**Kick-off memo: ball-handling competition robot**

Our school robotics club needs a wheeled robot for this season's league. It gathers hollow plastic balls from the floor, lifts them, drops them into tall clear tubes, and tows the tubes about on their rolling bases. We build one robot a year.

**Game and field**
- Balls are 43 and 71 mm across. It carries up to five at once, 0.15 kg in all.
- Tubes are 100 mm across inside and up to 1,200 mm tall. The robot must be at the height of a 900 mm tube within 8 s of starting to lift.
- A rolling base with its tube weighs 2 kg. Its rim stands 50 mm above the floor, and the tube's axis is 90 mm in from the rim.
- The field is indoors, on foam tiles, with a 15° ramp. The robot must tow a base up the ramp, and cross 3.6 m of flat floor in 12 s.

**Limits**
- At the start of a match it fits a 457 mm cube, the league's sizing box.
- Mass is at most 16 kg, so that two students can carry it.
- It runs from a 12 V pack. One charge lasts two matches of 2.5 minutes.
- One switch cuts every drive, and nothing raised may then sink.
- With a flat battery, one person can bring the load down by hand, with no more than 60 N.
- The club's existing brackets must bolt on: holes at 16 mm pitch, 6-32 screws.

**Making it**
A light sheet-metal and machining workshop makes the parts. It won't build moulds or dies for a single robot, and it does no welding for us. Students assemble and repair the robot with hand tools.

# The design

## What the game asks of the numbers

- **Ramp.** Design mass is 14.5 kg, plus a 2 kg goal: 16.5 × 9.81 × sin 15° = 42 N. On 102 mm wheels that is 42 × 0.051 / 2 = 1.07 N m a side.
- **Turning on the spot.** With six level wheels and an assumed friction of 0.8, the outer four scrub: 142 N × 0.8 × 4/6 × 0.128 m = 9.7 N m. Over a 357 mm track that is 27 N, or 1.4 N m a side.
- **Height.** The outlet must clear a 1,200 mm tube, from a machine that starts under 457 mm.
- **Power loss.** Lift and arm must hold themselves.

## Getting from 457 mm to 1,200 mm

| Choice | Options | Result |
|---|---|---|
| Lift | One long arm | Needs at least 1,200 − 338 = 862 mm from a pivot at 338; the box's face diagonal is 646. Out |
| | Telescopic slides | 288 mm sections with 80 overlap gain 208 each, so five moving sections a side, with cords to keep both sides in step. Out |
| | **Scissor** | Folds to 110 mm between first and last pivots. Chosen, though it sways |
| Stages | Four | Links stand at nearly 70° for the top tube |
| | **Five** | 49° for the same height |
| Lift drive | Winch | Unwinds without a brake |
| | **Lead screw** | Holds by friction, though narrowly; it needs a brake as a second hold |
| Wheels | Four, 256 mm apart | On the ramp's crest the axle line sits (51 − 128 sin 7.5°) / cos 7.5° = 34.6 mm up; a 32.8 mm gear radius leaves 1.8 mm |
| | **Six, 128 mm apart** | The middle pair carries the robot over |

The scissor fills the middle of the frame, so the balls can't rise through it. A 256 mm two-sided arm on the platform swings the hopper 209° over the top to the floor behind. The same arm holds it over a towed tube: its floor then ends 183 mm behind the frame, inside the tube's far wall at 48 + 90 + 50 = 188. The drop itself is to be tested.

## Drive

A 52:1 gearmotor on each side gives 150 rpm and 2.2 N m at stall. A 40:80 pair brings this to 75 rpm, or 0.40 m/s, with 1.7 N m rated at the wheels. Direct drive would be rated at 0.85 N m, short of the ramp's 1.07.

Five 80-tooth gears of module 0.8 link each side. Their 64 mm pitch diameter is four hole pitches, so every axle falls on the grid. Chains would put a second sprocket on the middle axle and lengthen its overhang.

That overhang matters. With all the weight on two wheels, 71 N acts 33.5 mm outside the bushing on a 4.7 mm D-axle: about 270 MPa. Drawn C45 yields at about 500 MPa and turns only 75 × 5 = 375 times a charge, so it carries this, but a hard drop can bend an axle. The club has to say what drop it must survive, which may call for thicker axles.

## Starting a scissor that lies nearly flat

Platform and load weigh 2.8 kg, and half the links about 0.76 kg: 35 N. Folded, the platform rises 5 × 287 / 22 = 65 times as fast as the nut moves, so the nut would need 2,280 N before friction. The drive is rated at 1,250 N and stalls at 3,100.

Two helpers close the gap:

- Two sprung kickers push the platform up with 14 N each, worth 28 × 65 = 1,820 N at the nut.
- Two tension springs pull the carriage with 180 N each.

About 500 N should then start the lift. The peak comes 90 mm up, where the kickers let go: 35 × 36 − 355 = 900 N, and about 1,250 N with pivot friction. Both totals are estimates to be tested.

Two 330 rpm motors drive a Tr16×4 screw through 40:80 gears and a mitre pair: 165 rpm × 4 mm = 11 mm/s unloaded. The links are 16 × 6 mm. Over half their length they buckle at π² × 70,000 × 288 / 144² = 9.6 kN, against an estimated 1.4 kN at the worst pivot. They also bend: the lowest links carry 9 × 35/4 × 0.144 = 11 N m at the middle, or 59 MPa across the 10 mm bush hole, and 7075-T6 yields near 500. Each of the 30 pivots below the platform is a steel sleeve in a PTFE-lined bush.

A hand wheel, geared 80:120 to the screw, winds the lift without power.

## Swinging, tilting and gathering

- **Arm.** Hopper, balls and half the arm load it with 1.35 kg × 9.81 × 0.256 = 3.4 N m. A self-locking worm gearmotor through 18:54 teeth is rated at 7.5 N m, and swings it at 80°/s unloaded.
- **Tilt.** A chain over equal sprockets keeps the hopper level while its servo stands still. A servo at the tip would have to turn back through the arm's whole swing. Even 1.1 kg sitting 100 mm off the axis needs 1.1 N m; the drive is rated at 1.6.
- **Hopper.** It is 118 mm wide inside, and 114 between the lip's wings. A large and a small ball side by side need 112.3.
- **Sweeper.** The roller's axis floats and its underside moves between about 40 and 76 mm above the lip, so it rides on both sizes of ball. A rubber flap reaches the small ones.
- **Gate.** Shut, its link lies in line with the servo horn, so balls can't push it open. Open, it turns the balls down into the tube.
- **Hook.** Its tooth comes down to 35 mm above the floor, behind the 50 mm rim. The pull passes within 16 mm of its axle: 5 N × 0.016 = 0.08 N m, against 0.24 rated.

## Making one, without tooling

| Pieces | Material | Process | What it asks |
|---|---|---|---|
| Channels, brackets, hopper | 5052-H32, 1 to 3 mm | Laser, brake | One thickness a piece, open sections |
| Scissor links | 7075-T6, 6 mm | Laser, drill, ream | Bush seats reamed in a jig |
| Drive and platform plates | 6061-T6, 4 mm | Laser, ream | Flat outlines |
| Crossbar, anchor, motor clamps | 6061-T6 | Milling | Profiles cut from plate |
| Hubs, aluminium spacers | 6061-T6 | Turning | Round, cross holes drilled after |
| Drive gears | 6061-T6 | Laser blank, hobbing | Centred on an 8 mm bore |
| Arm gears | 42CrMo4 | Turning, hobbing | Steel for the slow, loaded mesh |
| Axles, pivot sleeves | C45 | Drawn bar, turning | Plain diameters |
| Bushings | Phosphor bronze | Turning | Flange takes side thrust |
| Wheel centres, gate, shoes, cradles | PA12 | Nylon powder printing | Curved shapes without a mould |
| Panel, guard cover, lip | Polycarbonate | Routing, then hot bending | Flat, or simple bends |

Motors, servos, controllers, lead screw, mitre gears, lined bushes, tyres, chain and fasteners are bought. Nothing needs a mould, a die or a weld. Nylon printing is outside the workshop's trade, and hobbing may be; the club has yet to agree to order them elsewhere.

## Power and leads

A 12 V, 3 Ah pack feeds a 20 A fuse, then the main switch, then every motor and servo controller. The brick and sensors run from the brick's own 7.4 V pack. Even 20 A throughout two matches takes 20 × 5/60 = 1.7 Ah. Eight leads climb the left-hand links in clips, with a loop where one stage meets the next. If all five servos stall they draw 9.9 A from a 10 A supply.

## Assembly and service

The base is bolted square first, then the spine with its gear case, the carriage and screw, the lift motors and the kickers. Wheels and gears follow, then the scissor, stage by stage. Platform, arm and hopper are built on the bench and pinned on top. The electronics panel goes on next, and the right-hand top rail, flag post and number card last. The pack lifts out of a strapped pocket. Hand tools do it all: keys, spanners, a punch, a riveter, and a vice for pressed bushes.

## Check against the memo

| Target | Verdict |
|---|---|
| 457 mm cube | Met: 446 long, 390 wide, 448 high; a servo lead loop at the arm's tip reaches about 455 and must be tied down |
| 16 kg | Not shown: the 14.5 kg estimate leaves 1.5 kg, and the parts still missing have to be added up within it; to be weighed |
| Both ball sizes, five carried | Sizes met, five large balls not yet: in a flat zigzag they need about 290 mm, and lip to gate is 269. The hopper must grow by more than 290 − 269 = 21 mm at its mouth, since the gate end has no room, and still fold clear of the ball cup; to be tested |
| 1,200 mm tube | Met: the hopper floor's edge reaches 1,310, the open gate's lug about 40 lower |
| 900 mm tube in 8 s | 45 mm of nut travel: 4.1 s unloaded, 6.8 s at 60% speed; to be tested |
| Tow up 15° | Met: 1.07 N m a side before gear and rolling losses, against 1.7 rated |
| 3.6 m in 12 s | Met: 9 s at free speed, and 12 s needs only 75% of it |
| Two matches a charge | Met for the 12 V pack: 1.7 of 3 Ah. Not shown for the brick's own pack: its capacity and draw have to be worked out, and the club has yet to say whether a second pack will do |
| One switch, nothing sinks | Switch met; the hold is not met for the lift. The worm holds the arm, but the screw holds the lift only if its friction exceeds 0.088. Oiled bronze on steel may give only about 0.10, so the cross shaft needs a brake that closes without power and can be freed for the hand wheel. With no friction at all it would have to hold 900 × 0.004 / 2π = 0.57 N m; its room, feed and release have to be worked out. Only friction in their servos holds the hopper's tilt and the raised hook; to be tested, and either needs a latch if it sinks |
| Lower by hand, 60 N | About 50 N estimated for the lift; to be tested. Not met for the arm: it has no hand drive, so it stays where it stopped. Its pinion needs a pin that one hand can draw while the other holds the hopper, at 3.4 / 0.256 = 13 N; the room to reach it has to be worked out |
| Club brackets | Met: 16 mm pitch, 6-32 |

**Trade-offs accepted**
- The raised platform gives an estimated 3.4 mm sideways per newton, so the driver must stop before dropping balls.
- Pivot play lets the platform float about ±2.9 mm, of 4.8 to the uprights.
- The lift's peak load uses its whole continuous rating, but only briefly, and the drive stalls at 3,100 N.

**Not accepted**
- A stalled tilt servo can bend its own 2 mm plate slightly. The plate must be thicker or braced, sized for the servo's 2.1 N m.
- The drive gears run open, 18 mm above the floor, where they can catch a student's fingers. Each side needs a cover over its gears. There are 5.9 mm between gears and tyres, of which the gears' screw heads take 3.5, and (51 − 64 sin 7.5°) / cos 7.5° − 32.8 = 10.2 mm between gears and the ramp's crest. How the cover closes behind the gears and round the axles and the pinion, and still comes off, has to be worked out.
- The lift's gears, the arm's gears and the scissor's links are open to fingers too. Which can be covered, and how hands are kept off the rest, has to be settled.
- The model below still lacks these covers, the lift's brake, the arm's draw pin, the longer hopper and the stiffer tilt plate, and all five hold up its release.

design.py (build123d, millimetres) builds the pieces and their assembly, and ends with product, the parts list, where each made piece names the folder of its shop programs. Its other words: bodies: what moves as one, the first standing still; joins: how the copies of a body hold; joints: a tree, each at 0 in the pose drawn; flexible: thin and springy; stops: copies that meet at the end of a range; loops: pins that close a linkage; couples: gears, screws, belts and cables; followers: pushed along until they touch; rolls: how it runs on the floor; springs: their two ends; cables: drawn only; order: each copy with the way it comes from, and how far; show: about six seconds of the product at work; along: threaded on before the wire is fixed; bends: pressed aside as the other moves; yearly: how many are made in a year; spec: the ratings, loads, sizes and flows of such a product; drives: what moves each axis; tools: tool points with their payload. Part 1 of 4:

FILE: design.py
"""Six-wheeled competition robot with a scissor lift, a swinging ball hopper and a goal hook.

X points forward from the rear face of the uprights, Y to the left, Z up.
"""

import math
from contextlib import contextmanager

from build123d import *


# Kit standard: channel, hole pattern, 6-32 screws, D-axles, hubs and gears
CHANNEL, WALL, BEND_R = 32, 2, 2
HALF = CHANNEL / 2
PITCH, BIG_HOLE, SMALL_HOLE, PATTERN_R = 16, 8, 3.7, 8
SCREW_D, SCREW_PITCH, HEAD_D, HEAD_H, NUT_H = 3.5, 0.794, 5.7, 3.5, 3.4
SCREWS = {"5/16": 7.9, "3/8": 9.5, "1/2": 12.7, "5/8": 15.9, "3/4": 19.1, "1": 25.4, "1-1/4": 31.8, "2-3/4": 69.9}
AXLE_D, AXLE_BORE, AXLE_L, FLAT = 4.7, 4.76, 100, 0.5
MOTOR_SHAFT_D, MOTOR_BORE = 5.97, 6
SHAFT_D, SHAFT_BORE = 7.94, 8
HUB_D, HUB_L, PILOT_D, PILOT_L = 24, 8, 7.9, 2
BUSHING_D, BUSHING_L, BUSHING_FLANGE_D, FLANGE_T = 7.8, 11, 10, 1
BUSH_SEAT, BUSH_FLANGE_D = 12, 15
COLLAR_D, COLLAR_L, SPACER_D, SPACER_L = 12, 7, 9.5, 3.8
MODULE, GEAR_T, BACKLASH, BOSS_D, BOSS_L, PIN_D = 0.8, 6, 0.08, 14, 5, 3
PLATE, THIN, END_PLAY, CHAMFER = 4, 1, 0.1, 0.3

# Frame
LENGTH, WIDTH, UPRIGHT_L, SPINE_L, ANGLE_L = 416, 288, 288, 352, 288
WHEEL_D, TYRE_W, RIM_D, RIM_LIP, WHEEL_WEB = 102, 27, 86, 1.5, 3
AXLE_Z = WHEEL_D / 2
SIDE_Y = WIDTH / 2
RAIL_Y, INNER_Y = SIDE_Y - HALF, SIDE_Y - CHANNEL
DECK_Z = AXLE_Z + HALF
TOP_Z = DECK_Z + UPRIGHT_L - HALF
SPINE_Z = DECK_Z + HALF
CROSS_X = (48, 176, 304)
BRACKET_SPAN, BUMPER_Z = 64, 147
CLIP_T, CLIP_W, CLIP_FOOT, CLIP_LEG, CLIP_HOLES = 3, 24, 46, 28, (24, 40)
DROP, L_WIDTH, L_FOOT, L_HOLE = 20, 28, 28, 20
POST_D, POST_L, POST_TOP, POST_HOLES, POST_PLUG_D, POST_PLUG_L = 15, 92, 397, (315, 331), 12.7, 34
CARD_L, CARD_H, CARD_X, CARD_Z, CARD_T, CARD_RIM, STRAP_W = 190, 132, 214, 284, 0.5, 12, 14

# Drive
AXLE_X = tuple(range(80, 337, 64))
AXLE_END_Y, WHEEL_Y, TYRE_INSET = 195, 176, 11
GEAR_Y = SIDE_Y + FLANGE_T + END_PLAY + HUB_L
MOTOR_D, MOTOR_L, GEARHEAD_L, ENCODER_L, MOTOR_OFFSET, MOTOR_SHAFT_L, MOTOR_HOLE_R = 37, 68, 26, 12, 7, 20, 15.5
MOTOR_X, MOTOR_FACE_Y = 352, 139
CLAMP_T, CLAMP_AXIS, CLAMP_LUG, CLAMP_HOLE, CLAMP_R, CLAMP_SLIT = 12, 22.5, 32, 24, 22, 3
SADDLE_TAIL, WHEEL_ENCODER_D, WHEEL_ENCODER_T = 48, 34, 5
SERVO_L, SERVO_W, SERVO_H, SERVO_AXIS, LUG_Z, LUG_T, LUG_HOLES, HORN_Z, HORN_T = 40, 20, 36, 10, 10, 2.5, (48, 10), 7, 4
MOUNT_L, MOUNT_HOLES, MOUNT_HOLE_Y = 60, 32, 14

# Scissor lift
STAGES, LINK_L, LINK_W, STAGE_RISE = 5, 288, 16, 22
LINK_SPAN = math.sqrt(LINK_L**2 - STAGE_RISE**2)
LIFT_Z, FRONT_X, LIFT_TRAVEL, LEAD, LEAD_D = 120, 368, 110.5, 4, 16
REAR_X = FRONT_X - LINK_SPAN
LIFT_TOP_Z = LIFT_Z + STAGES * STAGE_RISE
INNER_LINK_Y, LINK_T, RUN_HOLE, CLAMP_HOLE_D, ROD_D = 71, 6, 8, 5.1, 10
LINK_PLAY = 0.3  # on each side of a lined link, whose faces are the plate's as rolled
LINER_D, LINER_L, LINER_FLANGE_D, LINER_LEAD_IN, LINK_GAP = 10, 5.5, 15, 0.5, FLANGE_T + LINK_PLAY
PIVOT_D, PIVOT_L, LONG_PIVOT_L, PIVOT_TAP_L, CATCH_L, JOURNAL_D, JOURNAL_L = 5, 20, 25, 15, 10, 7.95, LINK_GAP + LINK_T + LINK_PLAY
PIVOT_TIP_L = LONG_PIVOT_L - JOURNAL_L - LINK_T
OUTER_LINK_Y = INNER_LINK_Y + LINK_T + LINK_GAP
ANGLE_Y, TRACK_T, TRACK_X, TRACK_Z, TRACK_HOLES = 64, 5, (48, 288), (78, 102), (56, 216, 280)
SHOE_L, SHOE_TOP, SHOE_Y, SHOE_LEG_Z, SHOE_SCREWS, SHOE_PLAY, MAGNET_X = 36, 110, (42, 79), 90, (46, 55), 0.3, 9
BAR_T, BAR_TOP, NUT_D, NUT_L, NUT_FLANGE_T, NUT_SCREW_Y, STOP_D, STOP_L = 16, 128, 24, 32, 5, 20, 30, 8
CROSS_SHAFT_X, CROSS_SHAFT_L, LIFT_MOTOR_ANGLES, CASE_Y, CASE_EDGE_X = 27, 71, (110, 60), (-16, 23), 59
CROSS_SHAFT_PLAY = 0.4  # at each hub, while the mitre gear's thrust holds its back on the bush
MITRE_MODULE, MITRE_TEETH, MITRE_BACK, MITRE_FACE, MITRE_PIN, DRIVE_PIN_L = 1.25, 20, 22, 6, 18.5, 18
BLOCK_X, BLOCK_T, BLOCK_HOLES = 54, 8, (-11, 11)
FRONT_GEAR_X, HAND_Z, HAND_D, HAND_L, HAND_NECK_D, HAND_NECK_L, HAND_PIN_L = 402, 200, 72, 18, 28, 7, 40
GUARD_T, GUARD_R, GUARD_X, GUARD_SCREW_Y = 3, 52, (384, 410), 41
COVER_T, COVER_X, COVER_Z, COVER_SCREWS = 1.5, 412.5, (66, 190), ((400, 147), (400, 179))
SPRING_Y, SPRING_D, SPRING_WIRE, SPRING_FREE, SPRING_COILS, EYE_THREAD, EYE_SHANK, EYE_REACH = 27, 20, 2.4, 126, 40, 5, 14, 15
SPRING_L = LINK_SPAN - BAR_T - 2 * EYE_REACH
KICK_X, KICK_Y, KICK_D, KICK_SEAT_T, KICK_BOSS_L, KICK_STROKE, WAIST_Z = CROSS_X[2], 48, 19, 1, 12, 90, LIFT_TOP_Z - 4
KICK_SPRING_D, KICK_WIRE, KICK_COILS, KICK_FREE, KICK_FITTED = 15, 1, 35, 187, 52
REED_X, REED_Y, REED_Z, REED_H, MAGNET_SEAT = 224, 88, 198, 10, 6.1

# Platform, arm and hopper
PLATFORM_Y, PLATFORM_Z, TIE_BAR, TIE_BAR_X, ROLLER_D = 49, 250, 10, (90, 150, 352), 14
ROOT_X, ROOT_Z, ARM_L, ARM_ANGLE, ARM_Y = 16, 338, 256, 20.5, 80
ARM_MODULE, ARM_TEETH, IDLER_TEETH, PINION_TEETH, PINION_BOSS_L, IDLER_SCREW_L = 1, 54, 36, 18, 6.5, 30
IDLER_ANGLE, PINION_ANGLE, ARM_PLATE_Y, STANDOFFS = -42, -107, ARM_Y - HALF + 0.3, ((96, 310), (98, 278))
WORM_BOX, WORM_AXIS, WORM_CAN_D, WORM_CAN_L, WORM_SHAFT_L, WORM_SOCKETS = (58, 40, 33), 20, 31, 57, 18, (12, 20)
WORM_HOLES, SUNK_HOLE = [(x, y) for x in (-11, 29) for y in (-14, 14)], (4.4, 9)
ARM_CLAMP_L, ARM_CLAMP_SCREW = 18, (4.5, 7, -13.5)
REST_REACH, REST_D, REST_L, HOME_REED, HOME_MAGNET = 75, 14, 11, (76, 300), (54, 71.5)
BOSS_Y, TILT_ANGLE, TILT_GEAR_T = ARM_Y + HALF + FLANGE_T + END_PLAY, -8, 5
TILT_GEAR_Y = BOSS_Y + BOSS_L + TILT_GEAR_T
TILT_PLATE_Y = TILT_GEAR_Y + HORN_Z + LUG_Z
CHAIN_PITCH, SPROCKET_TEETH, SPROCKET_T, CHAIN_ROLLER_D = 8, 12, 2.8, 5
SPROCKET_R, SPROCKET_Y = CHAIN_PITCH / 2 / math.sin(math.pi / SPROCKET_TEETH), BOSS_Y + BOSS_L + SPROCKET_T
HOPPER_PITCH, HOPPER_X, HOPPER_Y, HOPPER_H, TAPE_W, TAPE_T = 6.5, (-112, 120), 60, 100, 36, 0.3
FLOOR_Z, FLOOR_END, FLOOR_RIM, RIVET_X, RIVET_HOLE = -DROP - HOPPER_H, 104, 15, (-102, -84, -20, 40), 3.1
LIP_X, WING_H, RAMP_L, RAMP_LEGS = (-146, -76), 42, 55, (8, 29)
HANGER_PLAY = 0.4
HANGER_Y = ARM_Y - HALF - FLANGE_T - SPACER_L - HANGER_PLAY
GATE_HINGE, GATE_PIN_D, GATE_Y, GATE_BOW, GATE_WALL, GATE_LOW = (115, -27), 4, HOPPER_Y - 2.5, 18, 1.6, FLOOR_Z - 15
CRANK_X, CRANK_Z, CRANK_R, GATE_LUG_X, LINK_PIN_D, LINK_PIN_L = 64, FLOOR_Z - DROP, 45, 108, 4, WALL + 0.4
GATE_LINK_L, GATE_MOUNT_Y = CRANK_R + GATE_LUG_X - CRANK_X, HORN_Z + LUG_Z - GATE_Y
SWEEP_X, SWEEP_Z, SWEEP_L_Y, SWEEP_TUBE_D, SWEEP_TUBE_Y = -138, -2 * DROP, 115, 16, 90
SWEEP_MOUNT_Y, BAR_W, LAP_X, LAP_HOLES = SWEEP_L_Y + L_HOLE - MOUNT_HOLE_Y, 30, (-66, -36), (-59, -43)
FLOAT_UP, FLOAT_DOWN, FLOAT_STOP_T, FLOAT_STOP_Y = 8, 7, 6, SWEEP_L_Y + WALL + HUB_L + FLANGE_T + END_PLAY
MAT_D, MAT_L, MAT_TIE_Y, PLUG_L, PLUG_PIN, PLUG_HEAD_D = 42, 104, 26, 12, 7, 22
FLAP_T, FLAP_W, FLAP_X, FLAP_OFFSET, FLAP_ANGLE = 3, 96, (0, 38), 9, -45
SPLINE_TEETH, SPLINE_Z, ADAPTER_BORE, ADAPTER_L = 25, (2.4, 6), 10, 20
CUP_X, TRAY_X, TRAY_Y, TRAY_T, TRAY_SCREW_Y = 34, (118, 378), 66, 1.5, 24

# Goal hook
HOOK_Y, HOOK_T, HOOK_MOUNT_HOLE_Y = 40, 3, 32
HOOK_MOUNT_Y = HOOK_Y + HOOK_T + HORN_Z + LUG_Z

# Electronics on the left panel, as (x, z)
PANEL_T, PANEL_SCREWS = 3, (139, 251)
MOTOR_CONTROLLERS, SERVO_CONTROLLER, CONTROLLER_EAR = ((82, 180), (170, 180), (258, 180)), (277, 270), 38
BRICK, BRICK_SIZE, BATTERY, BATTERY_SIZE = (170, 270), (112, 72, 40), (345, 214), (47, 112, 44)
RADIO, RADIO_EAR, FUSE, FUSE_EAR, EAR_T, CRADLE_WALL, CRADLE_EAR = (66, 242), 25, (292, 316), 20, 2.5, 2, 8
SWITCH, SWITCH_BODY, BRICK_WINDOW, POCKET_DEPTH, BELT_W = (250, 316), (30, 11, 20), (86, 52), 80, 16
LOOM_X, LOOM_Z, LOOM_D, LOOM_L, BAR_LEAD_Y, BAR_TIE_X, CLIP_REACH = -10, 139, 11, 160, 123, (-30, -72), 72
CHANNEL_TIE_Y, TUBE_TIE_Y, PLUG_SIZE, PLUG_AT = range(-80, -31, PITCH), (-38, 42), (10, 4, 30), (218, 87, 4)

X, Y, Z = Vector(1, 0, 0), Vector(0, 1, 0), Vector(0, 0, 1)
LOW = (Align.CENTER, Align.CENTER, Align.MIN)
HIGH = (Align.CENTER, Align.CENTER, Align.MAX)
SIDES = {"right": -1, "left": 1}


def polar(radius, angle):
    return Vector(radius * math.cos(math.radians(angle)), radius * math.sin(math.radians(angle)))


def upward(angle):
    """The direction in the XZ plane that rises by this angle from +X."""
    return Vector(math.cos(math.radians(angle)), 0, math.sin(math.radians(angle)))


def centres(teeth, other, module=MODULE):
    return module * (teeth + other) / 2


DIAGONALS = [polar(PATTERN_R, a) for a in (45, 135, 225, 315)]
SQUARE = [polar(PATTERN_R, a) for a in (0, 90, 180, 270)]
LUGS = [Vector(SERVO_L / 2 - SERVO_AXIS + a * LUG_HOLES[0] / 2, b * LUG_HOLES[1] / 2) for a in (-1, 1) for b in (-1, 1)]
MOTOR_SOCKETS = [(8 - MOTOR_OFFSET, s * 5.5) for s in (-1, 1)]
MOTOR_HOLES = [polar(MOTOR_HOLE_R, a) - X * MOTOR_OFFSET for a in (90, 180, 270)]
ROOT, CROSS_SHAFT = Vector(ROOT_X, 0, ROOT_Z), Vector(CROSS_SHAFT_X, 0, LIFT_Z)
TIP = ROOT + upward(ARM_ANGLE) * ARM_L
ARM_IDLER = ROOT + upward(IDLER_ANGLE) * centres(ARM_TEETH, IDLER_TEETH, ARM_MODULE)
ARM_PINION = ARM_IDLER + upward(PINION_ANGLE) * centres(IDLER_TEETH, PINION_TEETH, ARM_MODULE)
ARM_REST = ROOT + upward(ARM_ANGLE) * REST_REACH - upward(ARM_ANGLE + 90) * (HALF + REST_D / 2)
TILT_PINION = ROOT + upward(TILT_ANGLE) * centres(80, 40)
LIFT_PINIONS = [CROSS_SHAFT + upward(a) * centres(80, 40) for a in LIFT_MOTOR_ANGLES]


# ---------------------------------------------------------------- shared features


def discs(diameter, points):
    with BuildSketch() as sketch:
        with Locations(*points):
            Circle(diameter / 2)
    return sketch.sketch


def outline(points, radius=0):
    with BuildSketch() as sketch:
        with BuildLine():
            Polyline(*points, close=True)
        make_face()
        if radius:
            fillet(sketch.vertices(), radius)
    return sketch.sketch if sketch.sketch.faces()[0].normal_at().Z > 0 else -sketch.sketch.faces()[0]


def mirrored(points):
    """A whole outline from its half on the +X side."""
    return [*points, *[(-x, y) for x, y in reversed(points)]]


def flower(points=((0, 0),), small=DIAGONALS + SQUARE):
    """Kit hole pattern: an 8 mm hole with screw holes on a 16 mm circle."""
    return discs(BIG_HOLE, points) + discs(SMALL_HOLE, [Vector(p) + q for p in points for q in small])


def kit_holes(length):
    """Kit hole pattern along one face of a channel."""
    small = [(x, 0) for x in range(PITCH // 2, length, PITCH)]
    small += [(x, y) for x in range(PITCH, length, 2 * PITCH) for y in (-PATTERN_R, PATTERN_R)]
    small += [X * x + q for x in range(PITCH, length, 4 * PITCH) for q in DIAGONALS]
    return discs(BIG_HOLE, [(x, 0) for x in range(PITCH, length, PITCH)]) + discs(SMALL_HOLE, small)


def bent_section(points, thickness, radius):
    """Section of a bent strip. The points are its corners on one face; the metal lies to their left."""
    path = [Vector(p) for p in points]
    ways = [(b - a).normalized() for a, b in zip(path, path[1:])]
    lefts = [Z.cross(w) * thickness for w in ways]
    other = [p + shift for p, shift in zip(path, [lefts[0], *[a + b for a, b in zip(lefts, lefts[1:])], lefts[-1]])]
    with BuildSketch() as sketch:
        add(outline(path + other[::-1]))
        for k, (a, b) in enumerate(zip(ways, ways[1:]), 1):
            inner, outer = (other[k], path[k]) if a.cross(b).Z > 0 else (path[k], other[k])
            fillet(sketch.vertices().sort_by_distance(outer)[0], radius + thickness)
            fillet(sketch.vertices().sort_by_distance(inner)[0], radius)
    return sketch.sketch


def turned_section(steps, bore=0, edge=CHAMFER, start=0):
    """Half section of a turned piece from its (diameter, length) steps, chamfered at both ends, inside and outside."""
    points, z = [], start
    for diameter, length in steps:
        points += [(diameter / 2, z), (diameter / 2, z + length)]
        z += length
    first, last = points[0][0], points[-1][0]
    points = [(first - edge, start), (first, start + edge), *points[1:-1], (last, z - edge), (last - edge, z)]
    inside = [(bore / 2 + edge, z), (bore / 2, z - edge), (bore / 2, start + edge), (bore / 2 + edge, start)] if bore else [(0, z), (0, start)]
    return Plane.XZ * outline(points + inside)


def cross_hole(diameter, z, depth):
    """A radial hole from the axis out along +X."""
    return Solid.make_cylinder(diameter / 2, depth, Plane((0, 0, z), z_dir=X))


def pin_hole(z, across):
    """For a spring pin, right through along X."""
    return Solid.make_cylinder(PIN_D / 2, across + 2, Plane((-across / 2 - 1, 0, z), z_dir=X))


def tapped(point, into, diameter, depth):
    """A blind tapped hole, with the tap drill going on below the thread."""
    plane, core = Plane(point, z_dir=into), {3: 2.5, SCREW_D: 2.7, 4: 3.3, 5: 4.2}[diameter]
    return Solid.make_cylinder(diameter / 2, depth, plane) + Solid.make_cylinder(core / 2, depth + 2, plane)


def shaft_flat(diameter, start, end, depth=FLAT):
    return Solid.make_box(2, diameter, end - start, Plane((diameter / 2 - depth, -diameter / 2, start)))


def involute(teeth, module, backlash, radius):
    """Half a tooth's angle at this radius, in degrees."""
    pitch_r, pressure = teeth * module / 2, math.radians(20)
    roll = math.acos(min(pitch_r * math.cos(pressure) / radius, 1))
    return math.degrees((math.pi * module - 2 * backlash) / 4 / pitch_r + math.tan(pressure) - pressure - math.tan(roll) + roll)


def gear_outline(teeth, module=MODULE):
    root, tip = module * (teeth / 2 - 1.25), module * (teeth / 2 + 1)
    flank = [(r, involute(teeth, module, BACKLASH, r)) for r in (root, (root + tip) / 2, tip)]
    edges = []
    for k in range(teeth):
        up, down, following = ([polar(r, 360 * n / teeth + s * a) for r, a in flank] for n, s in ((k, -1), (k, 1), (k + 1, -1)))
        edges += [Edge.make_three_point_arc(*up), Edge.make_line(up[2], down[2]), Edge.make_three_point_arc(*down[::-1]), Edge.make_line(down[0], following[0])]
    return Face(Wire(edges))


def servo_window():
    with BuildSketch() as sketch:
        with Locations((SERVO_L / 2 - SERVO_AXIS, 0)):
            RectangleRounded(SERVO_L + 0.5, SERVO_W + 0.5, 0.5)
        add(discs(3.4, LUGS))
    return sketch.sketch


def motor_holes(pinion, angle):
    """Holes for a gearmotor's boss and face screws, in an XZ sketch. The motor's body lies off toward `angle`."""
    return Pos(pinion.X, pinion.Z) * Rot(0, 0, angle + 180) * (discs(12.4, [(0, 0)]) + discs(3.4, MOTOR_HOLES))


# ---------------------------------------------------------------- frame


def channel(length):
    holes = kit_holes(length)
    with BuildPart() as part:
        extrude(Plane.YZ * bent_section([(-HALF, HALF), (-HALF, -HALF), (HALF, -HALF), (HALF, HALF)], WALL, BEND_R), length, dir=X)
        extrude(holes, HALF, dir=-Z, mode=Mode.SUBTRACT)
        extrude(Plane.XZ.offset(HALF) * holes, CHANNEL, dir=Y, mode=Mode.SUBTRACT)
    return part.part


def make_rail():
    return channel(LENGTH)


def make_upright():
    return channel(UPRIGHT_L)


def make_arm():
    return channel(ARM_L + CHANNEL)


def make_cross_channel():
    return channel(WIDTH - 2 * CHANNEL)


def make_spine():
    return channel(SPINE_L)


def make_short_channel():
    return channel(CHANNEL)


def make_inner_angle():
    holes = kit_holes(ANGLE_L)
    with BuildPart() as part:
        extrude(Plane.YZ * bent_section([(0, CHANNEL), (0, 0), (CHANNEL, 0)], WALL, BEND_R), ANGLE_L, dir=X)
        extrude(Pos(0, HALF) * holes, WALL, dir=Z, mode=Mode.SUBTRACT)
        extrude(Pos(0, 0, HALF) * (Plane.XZ * holes), WALL, dir=Y, mode=Mode.SUBTRACT)
    return part.part


def make_flat_bracket():
    with BuildPart() as part:
        with BuildSketch():
            with Locations((BRACKET_SPAN / 2, 0)):
                SlotCenterToCenter(BRACKET_SPAN, 27)
        extrude(amount=WALL)
        extrude(flower([(0, 0), (BRACKET_SPAN, 0)]), WALL, dir=Z, mode=Mode.SUBTRACT)
    return part.part


def make_corner_clip():
    with BuildPart() as part:
        extrude(Plane.XZ * bent_section([(0, CLIP_LEG), (0, 0), (CLIP_FOOT, 0)], CLIP_T, CLIP_T), CLIP_W / 2, both=True)
        extrude(discs(SMALL_HOLE, [(x, 0) for x in CLIP_HOLES]), CLIP_T, dir=Z, mode=Mode.SUBTRACT)
        extrude(Plane.YZ * discs(SMALL_HOLE, [Y * (HALF - WALL) + q for q in SQUARE[:3]]), CLIP_T, dir=X, mode=Mode.SUBTRACT)
    return part.part


def make_l_bracket():
    with BuildPart() as part:
        extrude(Plane.YZ * bent_section([(0, DROP + L_WIDTH / 2), (0, 0), (L_FOOT, 0)], WALL, BEND_R), L_WIDTH / 2, both=True)
        fillet(part.edges().filter_by(Axis.Y).group_by(Axis.Z)[-1], 12)
        fillet(part.edges().filter_by(Axis.Z).group_by(Axis.Y)[-1], 6)
        extrude(discs(SMALL_HOLE, [(x, L_HOLE) for x in (-PATTERN_R, PATTERN_R)]), WALL, dir=Z, mode=Mode.SUBTRACT)
        extrude(Plane.XZ * flower([(0, DROP)], DIAGONALS), WALL, dir=Y, mode=Mode.SUBTRACT)
    return part.part


def make_flag_post():
    with BuildPart() as part:
        Cylinder(POST_D / 2, POST_L, align=HIGH)
        Hole(POST_D / 2 - 1)
        extrude(Plane.YZ * discs(SMALL_HOLE, [(0, z - POST_TOP) for z in POST_HOLES]), POST_D, both=True, mode=Mode.SUBTRACT)
    return part.part


def make_post_plug():
    # Fills the tube where the screws clamp it, and is the floor that a flag stands on
    with BuildPart() as part:
        with Locations((0, 0, -POST_L)):
            Cylinder(POST_PLUG_D / 2, POST_PLUG_L, align=LOW)
        extrude(Plane.YZ * discs(SMALL_HOLE, [(0, z - POST_TOP) for z in POST_HOLES]), POST_D, both=True, mode=Mode.SUBTRACT)
    return part.part


def make_card_holder():
    with BuildPart() as part:
        with BuildSketch():
            with Locations((0, -CARD_RIM / 2)):
                RectangleRounded(CARD_L + 2 * CARD_RIM, CARD_H + CARD_RIM, 3)
        extrude(amount=THIN)
    return part.part


def make_number_card():
    with BuildPart() as part:
        Box(CARD_L, CARD_H, CARD_T, align=LOW)
    return part.part


def make_card_strap():
    with BuildPart() as part:
        extrude(Plane.YZ * bent_section([(0, 22), (0, 0), (CHANNEL, 0)], 0.6, 0.5), STRAP_W / 2, both=True)
    return part.part


# ---------------------------------------------------------------- axles, hubs and gears


def d_shaft(length, diameter=AXLE_D):
    with BuildPart() as part:
        Cylinder(diameter / 2, length, align=LOW)
        chamfer(part.edges().filter_by(GeomType.CIRCLE), CHAMFER)
        add(shaft_flat(diameter, 0, length), mode=Mode.SUBTRACT)
    return part.part


def make_axle():
    return d_shaft(AXLE_L)


def make_tilt_shaft():
    return d_shaft(2 * TILT_GEAR_Y)


def make_tip_shaft():
    return d_shaft(2 * (FLOAT_STOP_Y + FLOAT_STOP_T))


def make_bushing():
    with BuildPart() as part:
        revolve(turned_section([(BUSHING_D, BUSHING_L), (BUSHING_FLANGE_D, FLANGE_T)], AXLE_BORE, start=-BUSHING_L), Axis.Z)
    return part.part


def make_flanged_bush():  # 0.05 tight in its reamed seat
    with BuildPart() as part:
        revolve(turned_section([(BUSH_SEAT + 0.05, PLATE), (BUSH_FLANGE_D, FLANGE_T)], SHAFT_BORE, start=-PLATE), Axis.Z)
    return part.part


def make_collar():
    with BuildPart() as part:
        revolve(turned_section([(COLLAR_D, COLLAR_L)], AXLE_BORE), Axis.Z)
        add(cross_hole(4, COLLAR_L / 2, COLLAR_D), mode=Mode.SUBTRACT)
    return part.part


def ring(outside, bore, length, edge=CHAMFER):
    with BuildPart() as part:
        revolve(turned_section([(outside, length)], bore, edge), Axis.Z)
    return part.part


def make_axle_spacer():
    return ring(SPACER_D, 4.9, SPACER_L)


def make_rail_spacer():  # carries the motor clamp's screw through the rail
    return ring(8, SMALL_HOLE, CHANNEL - WALL)


def make_clip_spacer():  # the same, where a corner clip lies in the rail
    return ring(8, SMALL_HOLE, CHANNEL - WALL - CLIP_T)


def make_case_spacer():
    return ring(8, SMALL_HOLE, CASE_Y[1] - HALF)


def make_motor_spacer():
    return ring(8, SMALL_HOLE, ARM_PLATE_Y - PLATFORM_Y - PLATE)


def sleeve(length):
    return ring(10, 8.1, length - 2 * END_PLAY)


def make_short_sleeve():
    return sleeve(ARM_Y - HALF - GEAR_T - PLATFORM_Y - PLATE - FLANGE_T)


def make_long_sleeve():
    return sleeve(ARM_Y - HALF - PLATFORM_Y - PLATE - FLANGE_T)


def make_wheel_sleeve():
    return sleeve(FRONT_GEAR_X - FRONT_X - BAR_T / 2)


def hub(bore, pilot=True, holes=SCREW_D, pinned=False):
    """Kit hub: four screws on a 16 mm circle, an 8 mm pilot, and a set screw on the shaft's flat or a pin through the shaft."""
    with BuildPart() as part:
        revolve(turned_section([(HUB_D, HUB_L)] + [(PILOT_D, PILOT_L)] * pilot, bore, start=-HUB_L), Axis.Z)
        extrude(discs(holes, DIAGONALS), HUB_L, dir=-Z, mode=Mode.SUBTRACT)
        add(pin_hole(-HUB_L / 2, HUB_D) if pinned else cross_hole(4, -HUB_L / 2, HUB_D), mode=Mode.SUBTRACT)
    return part.part


def make_axle_hub():
    return hub(AXLE_BORE)


def make_motor_hub():
    return hub(MOTOR_BORE)


def make_shaft_hub():
    return hub(SHAFT_BORE, pilot=False, pinned=True)


def make_clamp_hub():
    # A flange with the kit's four holes, and behind it a slit collar that grips the arm tube all round
    seat, y, z = ARM_CLAMP_SCREW
    with BuildPart() as part:
        revolve(turned_section([(HUB_D, ARM_CLAMP_L)], SHAFT_D, start=-ARM_CLAMP_L), Axis.Z)
        extrude(discs(SCREW_D, DIAGONALS), HUB_L + 0.5, dir=-Z, mode=Mode.SUBTRACT)
        with Locations((0, 0, -HUB_L)):
            Box(HUB_D, HUB_D, 1, align=(Align.CENTER, Align.MIN, Align.MAX), mode=Mode.SUBTRACT)
            Box(1, HUB_D, ARM_CLAMP_L, align=(Align.CENTER, Align.MIN, Align.MAX), mode=Mode.SUBTRACT)
        for diameter, start in ((4, -HUB_D / 2), (4.3, 0), (7.4, seat)):
            extrude(Plane.YZ.offset(start) * discs(diameter, [(y, z)]), HUB_D, dir=X, mode=Mode.SUBTRACT)
    return part.part


def make_horn_coupler():
    return hub(AXLE_BORE, pilot=False, holes=SMALL_HOLE)


def kit_gear(teeth, windows=None):
    with BuildPart() as part:
        extrude(gear_outline(teeth), GEAR_T, dir=Z)
        extrude(flower(small=DIAGONALS), GEAR_T, dir=Z, mode=Mode.SUBTRACT)
        if windows:
            with PolarLocations(windows[0], windows[1]):
                Hole(windows[2] / 2)
    return part.part


def make_gear_40():
    return kit_gear(40)


def make_gear_80():
    return kit_gear(80, (21, 6, 10))


def make_gear_120():
    return kit_gear(120, (31, 8, 18))


def bore_edges(part, bore):
    return [e for e in part.edges().filter_by(GeomType.CIRCLE) if abs(e.radius - bore / 2) < 0.001 and e.is_closed]


def turned_gear(teeth, holes=()):
    with BuildPart() as part:
        extrude(gear_outline(teeth, ARM_MODULE), GEAR_T, dir=Z)
        Hole(RUN_HOLE / 2, GEAR_T)
        chamfer(bore_edges(part, RUN_HOLE), CHAMFER)
        if holes:
            extrude(discs(SMALL_HOLE, holes), GEAR_T, dir=Z, mode=Mode.SUBTRACT)
    return part.part


def make_arm_gear():  # lies behind the root of the left arm
    return turned_gear(ARM_TEETH, DIAGONALS)


def make_arm_idler():
    return turned_gear(IDLER_TEETH)


def bossed(wheel, width, bore, boss=BOSS_L, pinned=False):
    """A toothed wheel with its own boss, and an M3 set screw or a pin."""
    with BuildPart() as part:
        extrude(wheel, width, dir=Z)
        with Locations((0, 0, width)):
            Cylinder(BOSS_D / 2, boss, align=LOW)
        Hole(bore / 2, 20)
        chamfer(bore_edges(part, bore), CHAMFER)
        add(pin_hole(width + boss / 2, BOSS_D) if pinned else cross_hole(3, width + boss / 2, BOSS_D), mode=Mode.SUBTRACT)
    return part.part


def make_arm_pinion():
    return bossed(gear_outline(PINION_TEETH, ARM_MODULE), GEAR_T, SHAFT_BORE, PINION_BOSS_L, pinned=True)


def make_tilt_gear():
    return bossed(gear_outline(80) - discs(13, [polar(20, 30 + 60 * k) for k in range(6)]), TILT_GEAR_T, AXLE_BORE)


def sprocket_outline():
    """Teeth for chain of 8 mm pitch (the sizes of 05B), with a roller seat on +X."""
    seat, step = CHAIN_ROLLER_D / 2 + 0.15, 360 / SPROCKET_TEETH
    edges, tips = [], []
    for k in range(SPROCKET_TEETH):
        roller = polar(SPROCKET_R, k * step)
        ends = [roller + polar(seat, k * step + 180 - s * 62) for s in (-1, 1)]
        tips.append([end + polar(3.2, k * step + s * 28) for end, s in zip(ends, (-1, 1))])
        edges += [Edge.make_line(tips[-1][0], ends[0]), Edge.make_three_point_arc(ends[0], polar(SPROCKET_R - seat, k * step), ends[1]), Edge.make_line(ends[1], tips[-1][1])]
    return Face(Wire(edges + [Edge.make_line(a[1], b[0]) for a, b in zip(tips, tips[1:] + tips[:1])]))


def make_sprocket():
    return bossed(sprocket_outline(), SPROCKET_T, AXLE_BORE)


def make_chain():
    # Rollers between side plates; the plates of each side are drawn as one band
    count, gap, plate = round(ARM_L / CHAIN_PITCH), SPROCKET_T / 2 + 0.3, 2
    runs = [(ARM_L * k / count, s * SPROCKET_R) for k in range(1, count) for s in (-1, 1)]
    turns = [X * x + polar(SPROCKET_R, a + 360 * k / SPROCKET_TEETH) for x, a in ((0, 90), (ARM_L, -90)) for k in range(SPROCKET_TEETH // 2 + 1)]
    with BuildPart() as part:
        with BuildSketch(Plane.XY.offset(gap), Plane.XY.offset(-gap - plate)):
            with Locations((ARM_L / 2, 0)):
                SlotCenterToCenter(ARM_L, 2 * SPROCKET_R + 4.4)
                SlotCenterToCenter(ARM_L, 2 * SPROCKET_R - 4.4, mode=Mode.SUBTRACT)
            add(discs(7, runs + turns))
        extrude(amount=plate)
        extrude(discs(CHAIN_ROLLER_D, runs + turns), gap, both=True)
    return part.part


# ---------------------------------------------------------------- wheels, motors and servos


def make_wheel_centre():
    inner, outer, rim = -TYRE_INSET, TYRE_W - TYRE_INSET, RIM_D / 2
    with BuildPart() as part:
        revolve(Plane.XZ * outline([(BIG_HOLE / 2 + 0.1, 0), (rim - 7, 0), (rim - 4, -3), (rim - 3, inner), (rim + RIM_LIP, inner), (rim + RIM_LIP, inner + RIM_LIP), (rim, inner + RIM_LIP),
                                    (rim, outer - RIM_LIP), (rim + RIM_LIP, outer - RIM_LIP), (rim + RIM_LIP, outer), (rim - 3, outer), (rim - 5, 8), (rim - 8, 6), (17, 6), (14, WHEEL_WEB), (BIG_HOLE / 2 + 0.1, WHEEL_WEB)]), Axis.Z)
        extrude(discs(SMALL_HOLE + 0.1, DIAGONALS), WHEEL_WEB, dir=Z, mode=Mode.SUBTRACT)
        with Locations((0, 0, WHEEL_WEB)), PolarLocations(26, 6):
            Cone(5, 7, 3, align=LOW, mode=Mode.SUBTRACT)
    return part.part


def make_tyre():
    """Its bore is drawn as moulded, 2 mm under the rim that it is stretched over. It sits between the rim's two lips."""
    inner, outer, seat, lip, tread = -TYRE_INSET, TYRE_W - TYRE_INSET, RIM_D / 2 - 1, RIM_D / 2 + RIM_LIP + 0.1, WHEEL_D / 2
    with BuildPart() as part:
        with BuildSketch(Plane.XZ) as section:
            add(outline([(seat, inner + RIM_LIP), (lip, inner + RIM_LIP), (lip, inner), (tread, inner), (tread, outer), (lip, outer), (lip, outer - RIM_LIP), (seat, outer - RIM_LIP)]))
            fillet(section.vertices().group_by(Axis.X)[-1], 5)
        revolve(axis=Axis.Z)
    return part.part


def clamp_outline():
    with BuildSketch() as sketch:
        with Locations((0, CLAMP_LUG / 2)):
            RectangleRounded(2 * CLAMP_HOLE + 12, CLAMP_LUG, 2)
        with Locations((0, CLAMP_AXIS)):
            Circle(CLAMP_R)
    return sketch.sketch


def make_motor_clamp():
    with BuildPart() as part:
        extrude(clamp_outline(), CLAMP_T, dir=Z)
        with Locations((0, CLAMP_AXIS)):
            Hole(MOTOR_D / 2)
        with Locations((CLAMP_HOLE, CLAMP_AXIS)):
            Box(CLAMP_HOLE, CLAMP_SLIT, CLAMP_T, align=LOW, mode=Mode.SUBTRACT)
        extrude(Plane.XZ * discs(SMALL_HOLE, [(s * CLAMP_HOLE, CLAMP_T / 2) for s in (-1, 1)]), CLAMP_LUG, dir=Y, mode=Mode.SUBTRACT)
    return part.part


def make_motor_saddle():
    with BuildPart() as part:
        with BuildSketch():
            RectangleRounded(2 * CLAMP_HOLE + 14, CHANNEL, 6)
            with Locations((-SADDLE_TAIL / 2, 0)):
                SlotCenterToCenter(SADDLE_TAIL, CHANNEL)
            add(discs(SMALL_HOLE, [(s * CLAMP_HOLE, 0) for s in (-1, 1)]), mode=Mode.SUBTRACT)
            add(flower([(-SADDLE_TAIL, 0)]), mode=Mode.SUBTRACT)
        extrude(amount=WALL)
    return part.part


def make_gearmotor():
    """The output shaft is on the Z axis, the mounting face at z = 0."""
    with BuildPart() as part:
        revolve(turned_section([(34, MOTOR_L - GEARHEAD_L), (MOTOR_D, GEARHEAD_L)], edge=0.8, start=-MOTOR_L).moved(Pos(-MOTOR_OFFSET, 0)), Axis((-MOTOR_OFFSET, 0, 0), Z))
        Cylinder(6, 3.5, align=LOW)
        Hole(MOTOR_BORE / 2, 10)
        extrude(discs(3, MOTOR_HOLES), 6, dir=-Z, mode=Mode.SUBTRACT)
    return part.part


def make_motor_shaft():
    with BuildPart() as part:
        revolve(turned_section([(MOTOR_SHAFT_D, MOTOR_SHAFT_L + 9.9)], start=-9.9), Axis.Z)
        add(shaft_flat(MOTOR_SHAFT_D, 4.5, MOTOR_SHAFT_L), mode=Mode.SUBTRACT)
    return part.part


def make_motor_end_cap():
    """Brush cap with the motor's sockets; on the lift's motors it holds the quadrature encoder too."""
    with BuildPart() as part:
        with Locations((-MOTOR_OFFSET, 0, -MOTOR_L)):
            Cylinder(17, ENCODER_L, align=HIGH)
        fillet(part.edges().filter_by(GeomType.CIRCLE).sort_by(Axis.Z)[0], 2)
        with Locations(*[(x, y, -MOTOR_L - ENCODER_L) for x, y in MOTOR_SOCKETS]):
            Box(7, 6, 4, align=LOW, mode=Mode.SUBTRACT)
    return part.part


def make_wheel_encoder():
    # A black cover on the wheel motor's face, round its shaft; the disc inside is left out
    with BuildPart() as part:
        with Locations((-MOTOR_OFFSET, 0)):
            Cylinder(WHEEL_ENCODER_D / 2, WHEEL_ENCODER_T, align=LOW)
        fillet(part.edges().sort_by(Axis.Z)[-1], 1)
        Cylinder(6.2, 4, align=LOW, mode=Mode.SUBTRACT)
        Hole(MOTOR_BORE / 2 + 0.3, WHEEL_ENCODER_T)
        with Locations((WHEEL_ENCODER_D / 2 - MOTOR_OFFSET, 0, WHEEL_ENCODER_T / 2 - 0.3)):
            Box(6, 8, 2.6, mode=Mode.SUBTRACT)
    return part.part


WORM_END = WORM_BOX[0] - WORM_AXIS + WORM_CAN_L


def make_worm_gearmotor():
    # The output shaft is on the Z axis, the mounting face at z = 0, and the motor lies toward +X
    with BuildPart() as part:
        with Locations((WORM_BOX[0] / 2 - WORM_AXIS, 0)):
            Box(*WORM_BOX, align=HIGH)
        fillet(part.edges().filter_by(Axis.Z), 4)
        extrude(Plane.YZ.offset(WORM_END) * discs(WORM_CAN_D, [(0, -WORM_BOX[2] / 2)]), WORM_CAN_L, dir=-X)
        Hole(SHAFT_BORE / 2, 10)
        extrude(discs(4, WORM_HOLES), 8, dir=-Z, mode=Mode.SUBTRACT)
    return part.part


def make_worm_end_cap():  # with the quadrature encoder and the motor's sockets
    with BuildPart() as part:
        extrude(Plane.YZ.offset(WORM_END) * discs(WORM_CAN_D, [(0, -WORM_BOX[2] / 2)]), ENCODER_L, dir=X)
        fillet(part.edges().filter_by(GeomType.CIRCLE).sort_by(Axis.X)[-1], 2)
        with Locations(*[(WORM_END + ENCODER_L / 2, -WORM_CAN_D / 2, -z) for z in WORM_SOCKETS]):
            Box(7, 10, 6, mode=Mode.SUBTRACT)
    return part.part


def make_worm_shaft():  # ordered with its cross hole
    with BuildPart() as part:
        revolve(turned_section([(SHAFT_BORE - 0.03, WORM_SHAFT_L + 9.9)], start=-9.9), Axis.Z)
        add(pin_hole(ARM_PLATE_Y + PLATE - (ARM_Y - HALF) + GEAR_T + PINION_BOSS_L / 2, SHAFT_BORE), mode=Mode.SUBTRACT)
    return part.part


def make_servo():
    """Standard servo case, 40 x 20 with holes at 48 x 10. The output is on the Z axis, the case's top at z = 0."""
    middle = SERVO_L / 2 - SERVO_AXIS
    with BuildPart() as part:
        with Locations((middle, 0)):
            Box(SERVO_L, SERVO_W, SERVO_H, align=HIGH)
        fillet(part.edges().filter_by(Axis.Z), 1.5)
        with Locations((middle, 0, -LUG_Z)):
            Box(LUG_HOLES[0] + 7, SERVO_W - 2, LUG_T, align=LOW)
        Cylinder(6, 2, align=LOW)
        Hole(MOTOR_BORE / 2, 6)
        extrude(discs(3.4, LUGS), LUG_Z, dir=-Z, mode=Mode.SUBTRACT)
    return part.part


def make_servo_horn():
    with BuildPart() as part:
        revolve(turned_section([(MOTOR_SHAFT_D, 5.9 + HORN_Z - HORN_T), (HUB_D, HORN_T)], start=-5.9), Axis.Z)
        extrude(discs(SCREW_D, DIAGONALS), HORN_Z, dir=Z, mode=Mode.SUBTRACT)
    return part.part


def make_servo_arm():  # the long single horn of the gate's servo, with an M3 hole
    with BuildPart() as part:
        revolve(turned_section([(MOTOR_SHAFT_D, 5.9 + HORN_Z)], start=-5.9), Axis.Z)
        with BuildSketch(Plane.XY.offset(HORN_Z)):
            Circle(7)
            with Locations((CRANK_R / 2, 0)):
                SlotCenterToCenter(CRANK_R, 9)
            add(discs(3, [(CRANK_R, 0)]), mode=Mode.SUBTRACT)
        extrude(amount=-HORN_T)
    return part.part


def spline(play=0):
    """The standard servo spline, H25T: 25 teeth, 5.9 over the tips."""
    return outline([polar((2.95, 2.65)[k % 2] + play, 180 * k / SPLINE_TEETH) for k in range(2 * SPLINE_TEETH)])


def make_servo_shaft():
    with BuildPart() as part:
        revolve(turned_section([(MOTOR_SHAFT_D, 5.9 + SPLINE_Z[0] - 0.2)], start=-5.9), Axis.Z)
        extrude(spline(), SPLINE_Z[1], dir=Z)
        add(tapped(Z * SPLINE_Z[1], -Z, 3, 7), mode=Mode.SUBTRACT)
    return part.part


def make_spline_adapter():  # held on the spline by the servo's M3 centre screw
    end = SPLINE_Z[0] + ADAPTER_L
    with BuildPart() as part:
        revolve(turned_section([(ADAPTER_BORE - 0.05, ADAPTER_L)], start=SPLINE_Z[0]), Axis.Z)
        add(shaft_flat(ADAPTER_BORE - 0.05, ADAPTER_L / 2, end), mode=Mode.SUBTRACT)
        extrude(spline(0.02), SPLINE_Z[1], dir=Z, mode=Mode.SUBTRACT)
        with Locations((0, 0, end)):
            CounterBoreHole(1.6, 3, end - SPLINE_Z[1] - WALL)
    return part.part


def make_servo_mount():
    with BuildPart() as part:
        extrude(Plane.YZ * bent_section([(MOUNT_HOLE_Y + 8, 0), (0, 0), (0, -DROP - 14)], WALL, BEND_R), MOUNT_L / 2, both=True)
        fillet(part.edges().filter_by(Axis.Y).group_by(Axis.Z)[0] + part.edges().filter_by(Axis.Z).group_by(Axis.Y)[-1], 3)
        extrude(Plane.XZ * Pos(SERVO_AXIS - SERVO_L / 2, -DROP) * servo_window(), WALL, dir=Y, mode=Mode.SUBTRACT)
        extrude(discs(SMALL_HOLE, [(s * MOUNT_HOLES / 2, MOUNT_HOLE_Y) for s in (-1, 1)]), WALL, dir=-Z, mode=Mode.SUBTRACT)
    return part.part


# ---------------------------------------------------------------- lift


def link(middle_hole):
    """The foot has a lined bush, pressed in from +Z, that turns on a steel sleeve; the head has the next stage's sleeve clamped to it."""
    with BuildPart() as part:
        with BuildSketch():
            with Locations((LINK_L / 2, 0)):
                SlotCenterToCenter(LINK_L, LINK_W)
            add(discs(SMALL_HOLE, [(x, 0) for x in range(PITCH, LINK_L, PITCH) if x != LINK_L / 2]), mode=Mode.SUBTRACT)
            for x, d in ((0, LINER_D), (LINK_L / 2, middle_hole), (LINK_L, CLAMP_HOLE_D)):
                add(discs(d, [(x, 0)]), mode=Mode.SUBTRACT)
        extrude(amount=-LINK_T)
        chamfer([edge for edge in bore_edges(part, LINER_D) if edge.arc_center.Z > -1], LINER_LEAD_IN)
    return part.part


def make_inner_link():
    return link(CLAMP_HOLE_D)


def make_outer_link():
    return link(LINER_D)


def make_pivot_liner():  # ISO 3547 wrapped bush, 0.04 tight in its reamed seat; its flange is the thrust washer between two links
    with BuildPart() as part:
        revolve(turned_section([(LINER_D + 0.04, LINER_L - FLANGE_T), (LINER_FLANGE_D, FLANGE_T)], RUN_HOLE, start=FLANGE_T - LINER_L), Axis.Z)
    return part.part


def make_pivot_sleeve():  # the most loaded one takes 1.4 kN, 40 MPa on a lining that bears 140
    return ring(JOURNAL_D, CLAMP_HOLE_D, JOURNAL_L)


def make_idler_sleeve():  # also the third post of the arm's motor plate
    length, shoulder = ARM_PLATE_Y - PLATFORM_Y - PLATE, ARM_Y - HALF - GEAR_T - PLATFORM_Y - PLATE - END_PLAY
    with BuildPart() as part:
        revolve(turned_section([(11, shoulder), (JOURNAL_D, length - shoulder)], CLAMP_HOLE_D), Axis.Z)
    return part.part


def rod(length, diameter=ROD_D, thread=PIVOT_D):
    with BuildPart() as part:
        Cylinder(diameter / 2, length)
        for s in (-1, 1):
            add(tapped(Z * s * length / 2, -Z * s, thread, PIVOT_TAP_L), mode=Mode.SUBTRACT)
    return part.part


def make_tie_rod():  # joins a pair of inner links; two more stand upright as the posts of the kick springs
    return rod(2 * INNER_LINK_Y)


def make_pivot_rod():
    return rod(2 * OUTER_LINK_Y)


def make_standoff():
    return rod(TILT_PLATE_Y - ARM_PLATE_Y - PLATE, SHAFT_D, SCREW_D)


def roller(link_y):
    with BuildPart() as part:
        revolve(turned_section([(ROLLER_D, PLATE + 0.3), (ROLLER_D + 5, link_y - PLATFORM_Y - PLATE - 0.5)], ROD_D + 0.1), Axis.Z)
    return part.part


def make_slot_roller():
    return roller(INNER_LINK_Y)


def make_pivot_bush():
    return roller(OUTER_LINK_Y)


def make_track():
    with BuildPart() as part:
        with BuildSketch():
            add(outline([(TRACK_X[0], TRACK_Z[0]), (TRACK_X[1], TRACK_Z[0]), (TRACK_X[1], TRACK_Z[1]), (TRACK_X[0], TRACK_Z[1])], 2))
            add(discs(SMALL_HOLE, [(x, SPINE_Z) for x in TRACK_HOLES]), mode=Mode.SUBTRACT)
        extrude(amount=TRACK_T / 2, both=True)
    return part.part

def make_shoe():
    """Straddles the angle and its track, and hooks under the track."""
    inner, outer = ANGLE_Y - SHOE_PLAY, ANGLE_Y + WALL + TRACK_T + SHOE_PLAY
    top, under, bottom, lip = TRACK_Z[1] + END_PLAY, TRACK_Z[0] - SHOE_PLAY, TRACK_Z[0] - 4, ANGLE_Y + WALL + 0.5
    with BuildPart() as part:
        extrude(Plane.YZ * outline([(SHOE_Y[0], SHOE_LEG_Z), (inner, SHOE_LEG_Z), (inner, top), (outer, top), (outer, under), (lip, under), (lip, bottom),
                                    (SHOE_Y[1], bottom), (SHOE_Y[1], SHOE_TOP - 3), (SHOE_Y[1] - 3, SHOE_TOP), (SHOE_Y[0], SHOE_TOP)]), SHOE_L / 2, both=True)
        extrude(outline(mirrored([(BAR_T / 2 + 2, SHOE_Y[0]), (BAR_T / 2 + 2, SHOE_Y[0] + 8), (SHOE_L / 2, inner - 3), (SHOE_L / 2, SHOE_Y[1])])), SHOE_TOP, dir=Z, mode=Mode.INTERSECT)
        extrude(discs(SMALL_HOLE + 0.1, [(0, y) for y in SHOE_SCREWS]), SHOE_TOP, dir=Z, mode=Mode.SUBTRACT)
        extrude(Plane.XZ.offset(-SHOE_Y[1]) * discs(MAGNET_SEAT + 0.1, [(-MAGNET_X, SPINE_Z - 3)]), 3, dir=-Y, mode=Mode.SUBTRACT)
    return part.part


def crossbar_outline():
    end, low, high = OUTER_LINK_Y - LINK_GAP, SHOE_TOP - LIFT_Z, BAR_TOP - LIFT_Z
    return outline(mirrored([(8, -25), (23, low), (end, low), (end, high), (36, high), (22, 16)]), 3.5)


def make_crossbar():  # 150 MPa beside the nut when both motors stall
    end = OUTER_LINK_Y - LINK_GAP
    with BuildPart() as part:
        extrude(crossbar_outline(), BAR_T, dir=Z)
        Hole(NUT_D / 2, BAR_T)
        extrude(discs(4, [(s * NUT_SCREW_Y, 0) for s in (-1, 1)]), BAR_T, dir=Z, mode=Mode.SUBTRACT)
        extrude(discs(EYE_THREAD, [(s * SPRING_Y, 0) for s in (-1, 1)]), BAR_T, dir=Z, mode=Mode.SUBTRACT)
        extrude(Plane.XZ * discs(SCREW_D, [(s * y, BAR_T / 2) for s in (-1, 1) for y in SHOE_SCREWS]), BAR_T, both=True, mode=Mode.SUBTRACT)
        for s in (-1, 1):
            add(tapped((s * end, 0, BAR_T / 2), -X * s, PIVOT_D, PIVOT_TAP_L), mode=Mode.SUBTRACT)
    return part.part


def anchor_outline():
    end, foot, high, mast = INNER_LINK_Y - LINK_GAP, HALF - WALL - 0.05, BAR_TOP - LIFT_Z, REED_Z + PITCH - LIFT_Z
    with BuildSketch() as profile:
        add(outline(mirrored([(foot, -49), (foot, -17), (50, -high), (end, -high), (end, high), (50, high), (9, 20), (9, mast + 6)])))
        fillet([v for v in profile.vertices() if abs(v.X) < end - 1 and v.Y > -20], 6)
    return profile.sketch


def make_anchor():
    # Stands in the spine and carries the fixed feet, the screw's thrust, the hand wheel and the lower reed switch
    end, mast = INNER_LINK_Y - LINK_GAP, HAND_Z - LIFT_Z
    with BuildPart() as part:
        extrude(anchor_outline(), BAR_T, dir=Z)
        Hole(BUSH_SEAT / 2, BAR_T)
        extrude(discs(6, [(0, mast)]) + discs(EYE_THREAD, [(s * SPRING_Y, 0) for s in (-1, 1)]), BAR_T, dir=Z, mode=Mode.SUBTRACT)
        extrude(Plane.YZ * discs(SCREW_D, [(SPINE_Z - LIFT_Z + s * PATTERN_R, BAR_T / 2) for s in (-1, 1)]), HALF, both=True, mode=Mode.SUBTRACT)
        for s in (-1, 1):
            add(tapped((s * end, 0, BAR_T / 2), -X * s, PIVOT_D, PIVOT_TAP_L), mode=Mode.SUBTRACT)
        extrude(discs(SCREW_D, [p for s in (-1, 1) for p in ((s * GUARD_SCREW_Y, 0), (0, REED_Z - LIFT_Z + s * PITCH))]), BAR_T, dir=Z, mode=Mode.SUBTRACT)
    return part.part


def make_bearing_block():
    with BuildPart() as part:
        extrude(outline([(CASE_Y[0], -HALF), (CASE_Y[1], -HALF), (CASE_Y[1], HALF), (CASE_Y[0], HALF)]), BLOCK_T, dir=Z)
        Hole(BUSH_SEAT / 2, BLOCK_T)
        for side, into in zip(CASE_Y, (X, -X)):
            for z in BLOCK_HOLES:
                add(tapped((side, z, BLOCK_T / 2), into, SCREW_D, 11), mode=Mode.SUBTRACT)
    return part.part


CASE_SCREWS = [(CROSS_X[0] + s * PATTERN_R, SPINE_Z) for s in (-1, 1)]
BLOCK_SCREWS = [(BLOCK_X, LIFT_Z + z) for z in BLOCK_HOLES]


def case_plate(points, *more_holes):
    with BuildPart() as part:
        with BuildSketch():
            add(outline([(13, 108), (33, 74), (65, 74), (CASE_EDGE_X, 108), *points], 4))
            for holes in (discs(BUSH_SEAT, [(CROSS_SHAFT_X, LIFT_Z)]), discs(SMALL_HOLE, CASE_SCREWS + BLOCK_SCREWS), *more_holes):
                add(holes, mode=Mode.SUBTRACT)
        extrude(amount=PLATE)
    return part.part


def make_lift_motor_plate():
    points = [(CASE_EDGE_X, 141), (73, 150), (73, 188), (-8, 194), (-20, 150), (-20, 129), (13, 125)]
    return case_plate(points, discs(LOOM_D - 0.6, [(LOOM_X, LOOM_Z)]), *[motor_holes(p, a) for p, a in zip(LIFT_PINIONS, LIFT_MOTOR_ANGLES)])


def make_lift_side_plate():
    return case_plate([(CASE_EDGE_X, 137), (13, 137)])


GEAR_HUB_Y, END_HUB_Y = CASE_Y[0] - PLATE - FLANGE_T - CROSS_SHAFT_PLAY - HUB_L, CASE_Y[1] + PLATE + CROSS_SHAFT_PLAY


def make_cross_shaft():  # z is the robot's y
    with BuildPart() as part:
        revolve(turned_section([(SHAFT_D, CROSS_SHAFT_L)], start=-CROSS_SHAFT_L / 2), Axis.Z)
        for z in (GEAR_HUB_Y + HUB_L / 2, MITRE_PIN, END_HUB_Y + HUB_L / 2):
            add(pin_hole(z, SHAFT_D), mode=Mode.SUBTRACT)
    return part.part


def make_mitre_gear():
    # The cones' apex is at the origin and the hub lies toward +Z
    pitch_r, virtual, half = MITRE_MODULE * MITRE_TEETH / 2, MITRE_TEETH * math.sqrt(2), math.sqrt(0.5)
    inner = 1 - MITRE_FACE * half / pitch_r

    def on_cone(height, angle, scale=1):
        return (polar(pitch_r + height * half, angle) + Z * (pitch_r - height * half)) * scale

    def edge(height, scale=1):
        return on_cone(height, 0, scale).X, on_cone(height, 0, scale).Z

    heights = [MITRE_MODULE * h for h in (-1.25, 0, 1.2)]
    gap = [(h, 180 / MITRE_TEETH - involute(virtual, MITRE_MODULE, 0.12, pitch_r / half + h) / half) for h in heights]
    ends = []
    for scale in (inner - 0.12, 1.12):
        left, right = ([on_cone(h, 180 / MITRE_TEETH + s * a, scale) for h, a in gap] for s in (-1, 1))
        ends.append(Wire([Edge.make_three_point_arc(*left), Edge.make_line(left[2], right[2]), Edge.make_three_point_arc(*right[::-1]), Edge.make_line(right[0], left[0])]))
    tooth_gap = Solid.make_loft(ends, ruled=True)
    with BuildPart() as part:
        bore, toe, heel = SHAFT_BORE / 2, edge(-2.2, inner), edge(-2.5)
        revolve(Plane.XZ * outline([(bore, toe[1]), toe, edge(MITRE_MODULE, inner), edge(MITRE_MODULE), heel, (9.5, heel[1]), (9.5, MITRE_BACK), (bore, MITRE_BACK)]), Axis.Z)
        with PolarLocations(0, MITRE_TEETH):
            add(tooth_gap, mode=Mode.SUBTRACT)
        add(pin_hole(MITRE_PIN, 19), mode=Mode.SUBTRACT)
    return part.part


LEAD_X = (CROSS_SHAFT_X + 10, CASE_EDGE_X + END_PLAY, FRONT_X - BAR_T / 2 - FLANGE_T - END_PLAY, FRONT_GEAR_X - HUB_L - 0.5, FRONT_GEAR_X + GEAR_T)
THRUST_X, THRUST_L = FRONT_X + BAR_T / 2, 7


def make_lead_screw():
    # Rolled Tr16x4 screw, ordered with its ends turned and drilled; z is the robot's x
    steps = [(SHAFT_D, LEAD_X[1] - LEAD_X[0]), (LEAD_D, LEAD_X[2] - LEAD_X[1]), (SHAFT_D, THRUST_X + THRUST_L - LEAD_X[2]), (8, LEAD_X[3] - THRUST_X - THRUST_L), (MOTOR_SHAFT_D, LEAD_X[4] - LEAD_X[3])]
    with BuildPart() as part:
        revolve(turned_section(steps, start=LEAD_X[0]), Axis.Z)
        add(pin_hole(CROSS_SHAFT_X + MITRE_PIN, SHAFT_D), mode=Mode.SUBTRACT)
        add(shaft_flat(MOTOR_SHAFT_D, LEAD_X[3], LEAD_X[4]), mode=Mode.SUBTRACT)
    return part.part


def make_lead_nut():  # its flange lies behind the crossbar, so that the load presses it on its seat
    with BuildPart() as part:
        with BuildSketch():
            Circle(NUT_SCREW_Y + 6)
            Rectangle(60, 30, mode=Mode.INTERSECT)
            add(discs(4.5, [(s * NUT_SCREW_Y, 0) for s in (-1, 1)]), mode=Mode.SUBTRACT)
        extrude(amount=NUT_FLANGE_T)
        Cylinder(NUT_D / 2 - 0.05, NUT_L, align=LOW)
        Hole(LEAD_D / 2 + 0.04, NUT_L)
    return part.part


def make_stop_collar():
    # One-piece clamp collar, set along the screw to end the nut's travel. Its own M4 screw is left out
    with BuildPart() as part:
        revolve(turned_section([(STOP_D, STOP_L)], LEAD_D), Axis.Z)
        Box(STOP_D, 1.6, STOP_L, align=(Align.MIN, Align.CENTER, Align.MIN), mode=Mode.SUBTRACT)
        extrude(Plane.XZ.offset(5) * discs(7, [(11.5, STOP_L / 2)]), STOP_D, dir=-Y, mode=Mode.SUBTRACT)
    return part.part


def coil(diameter, wire, length):
    with BuildPart() as part:
        Cylinder(diameter / 2, length, align=LOW)
        Hole(diameter / 2 - wire)
    return part.part


def make_assist_spring():  # 180 N when the lift is down
    return coil(SPRING_D, SPRING_WIRE, SPRING_L)


def make_kick_spring():  # 14 N when the lift is down, and 5 N where the platform leaves it
    return coil(KICK_SPRING_D, KICK_WIRE, KICK_FITTED)
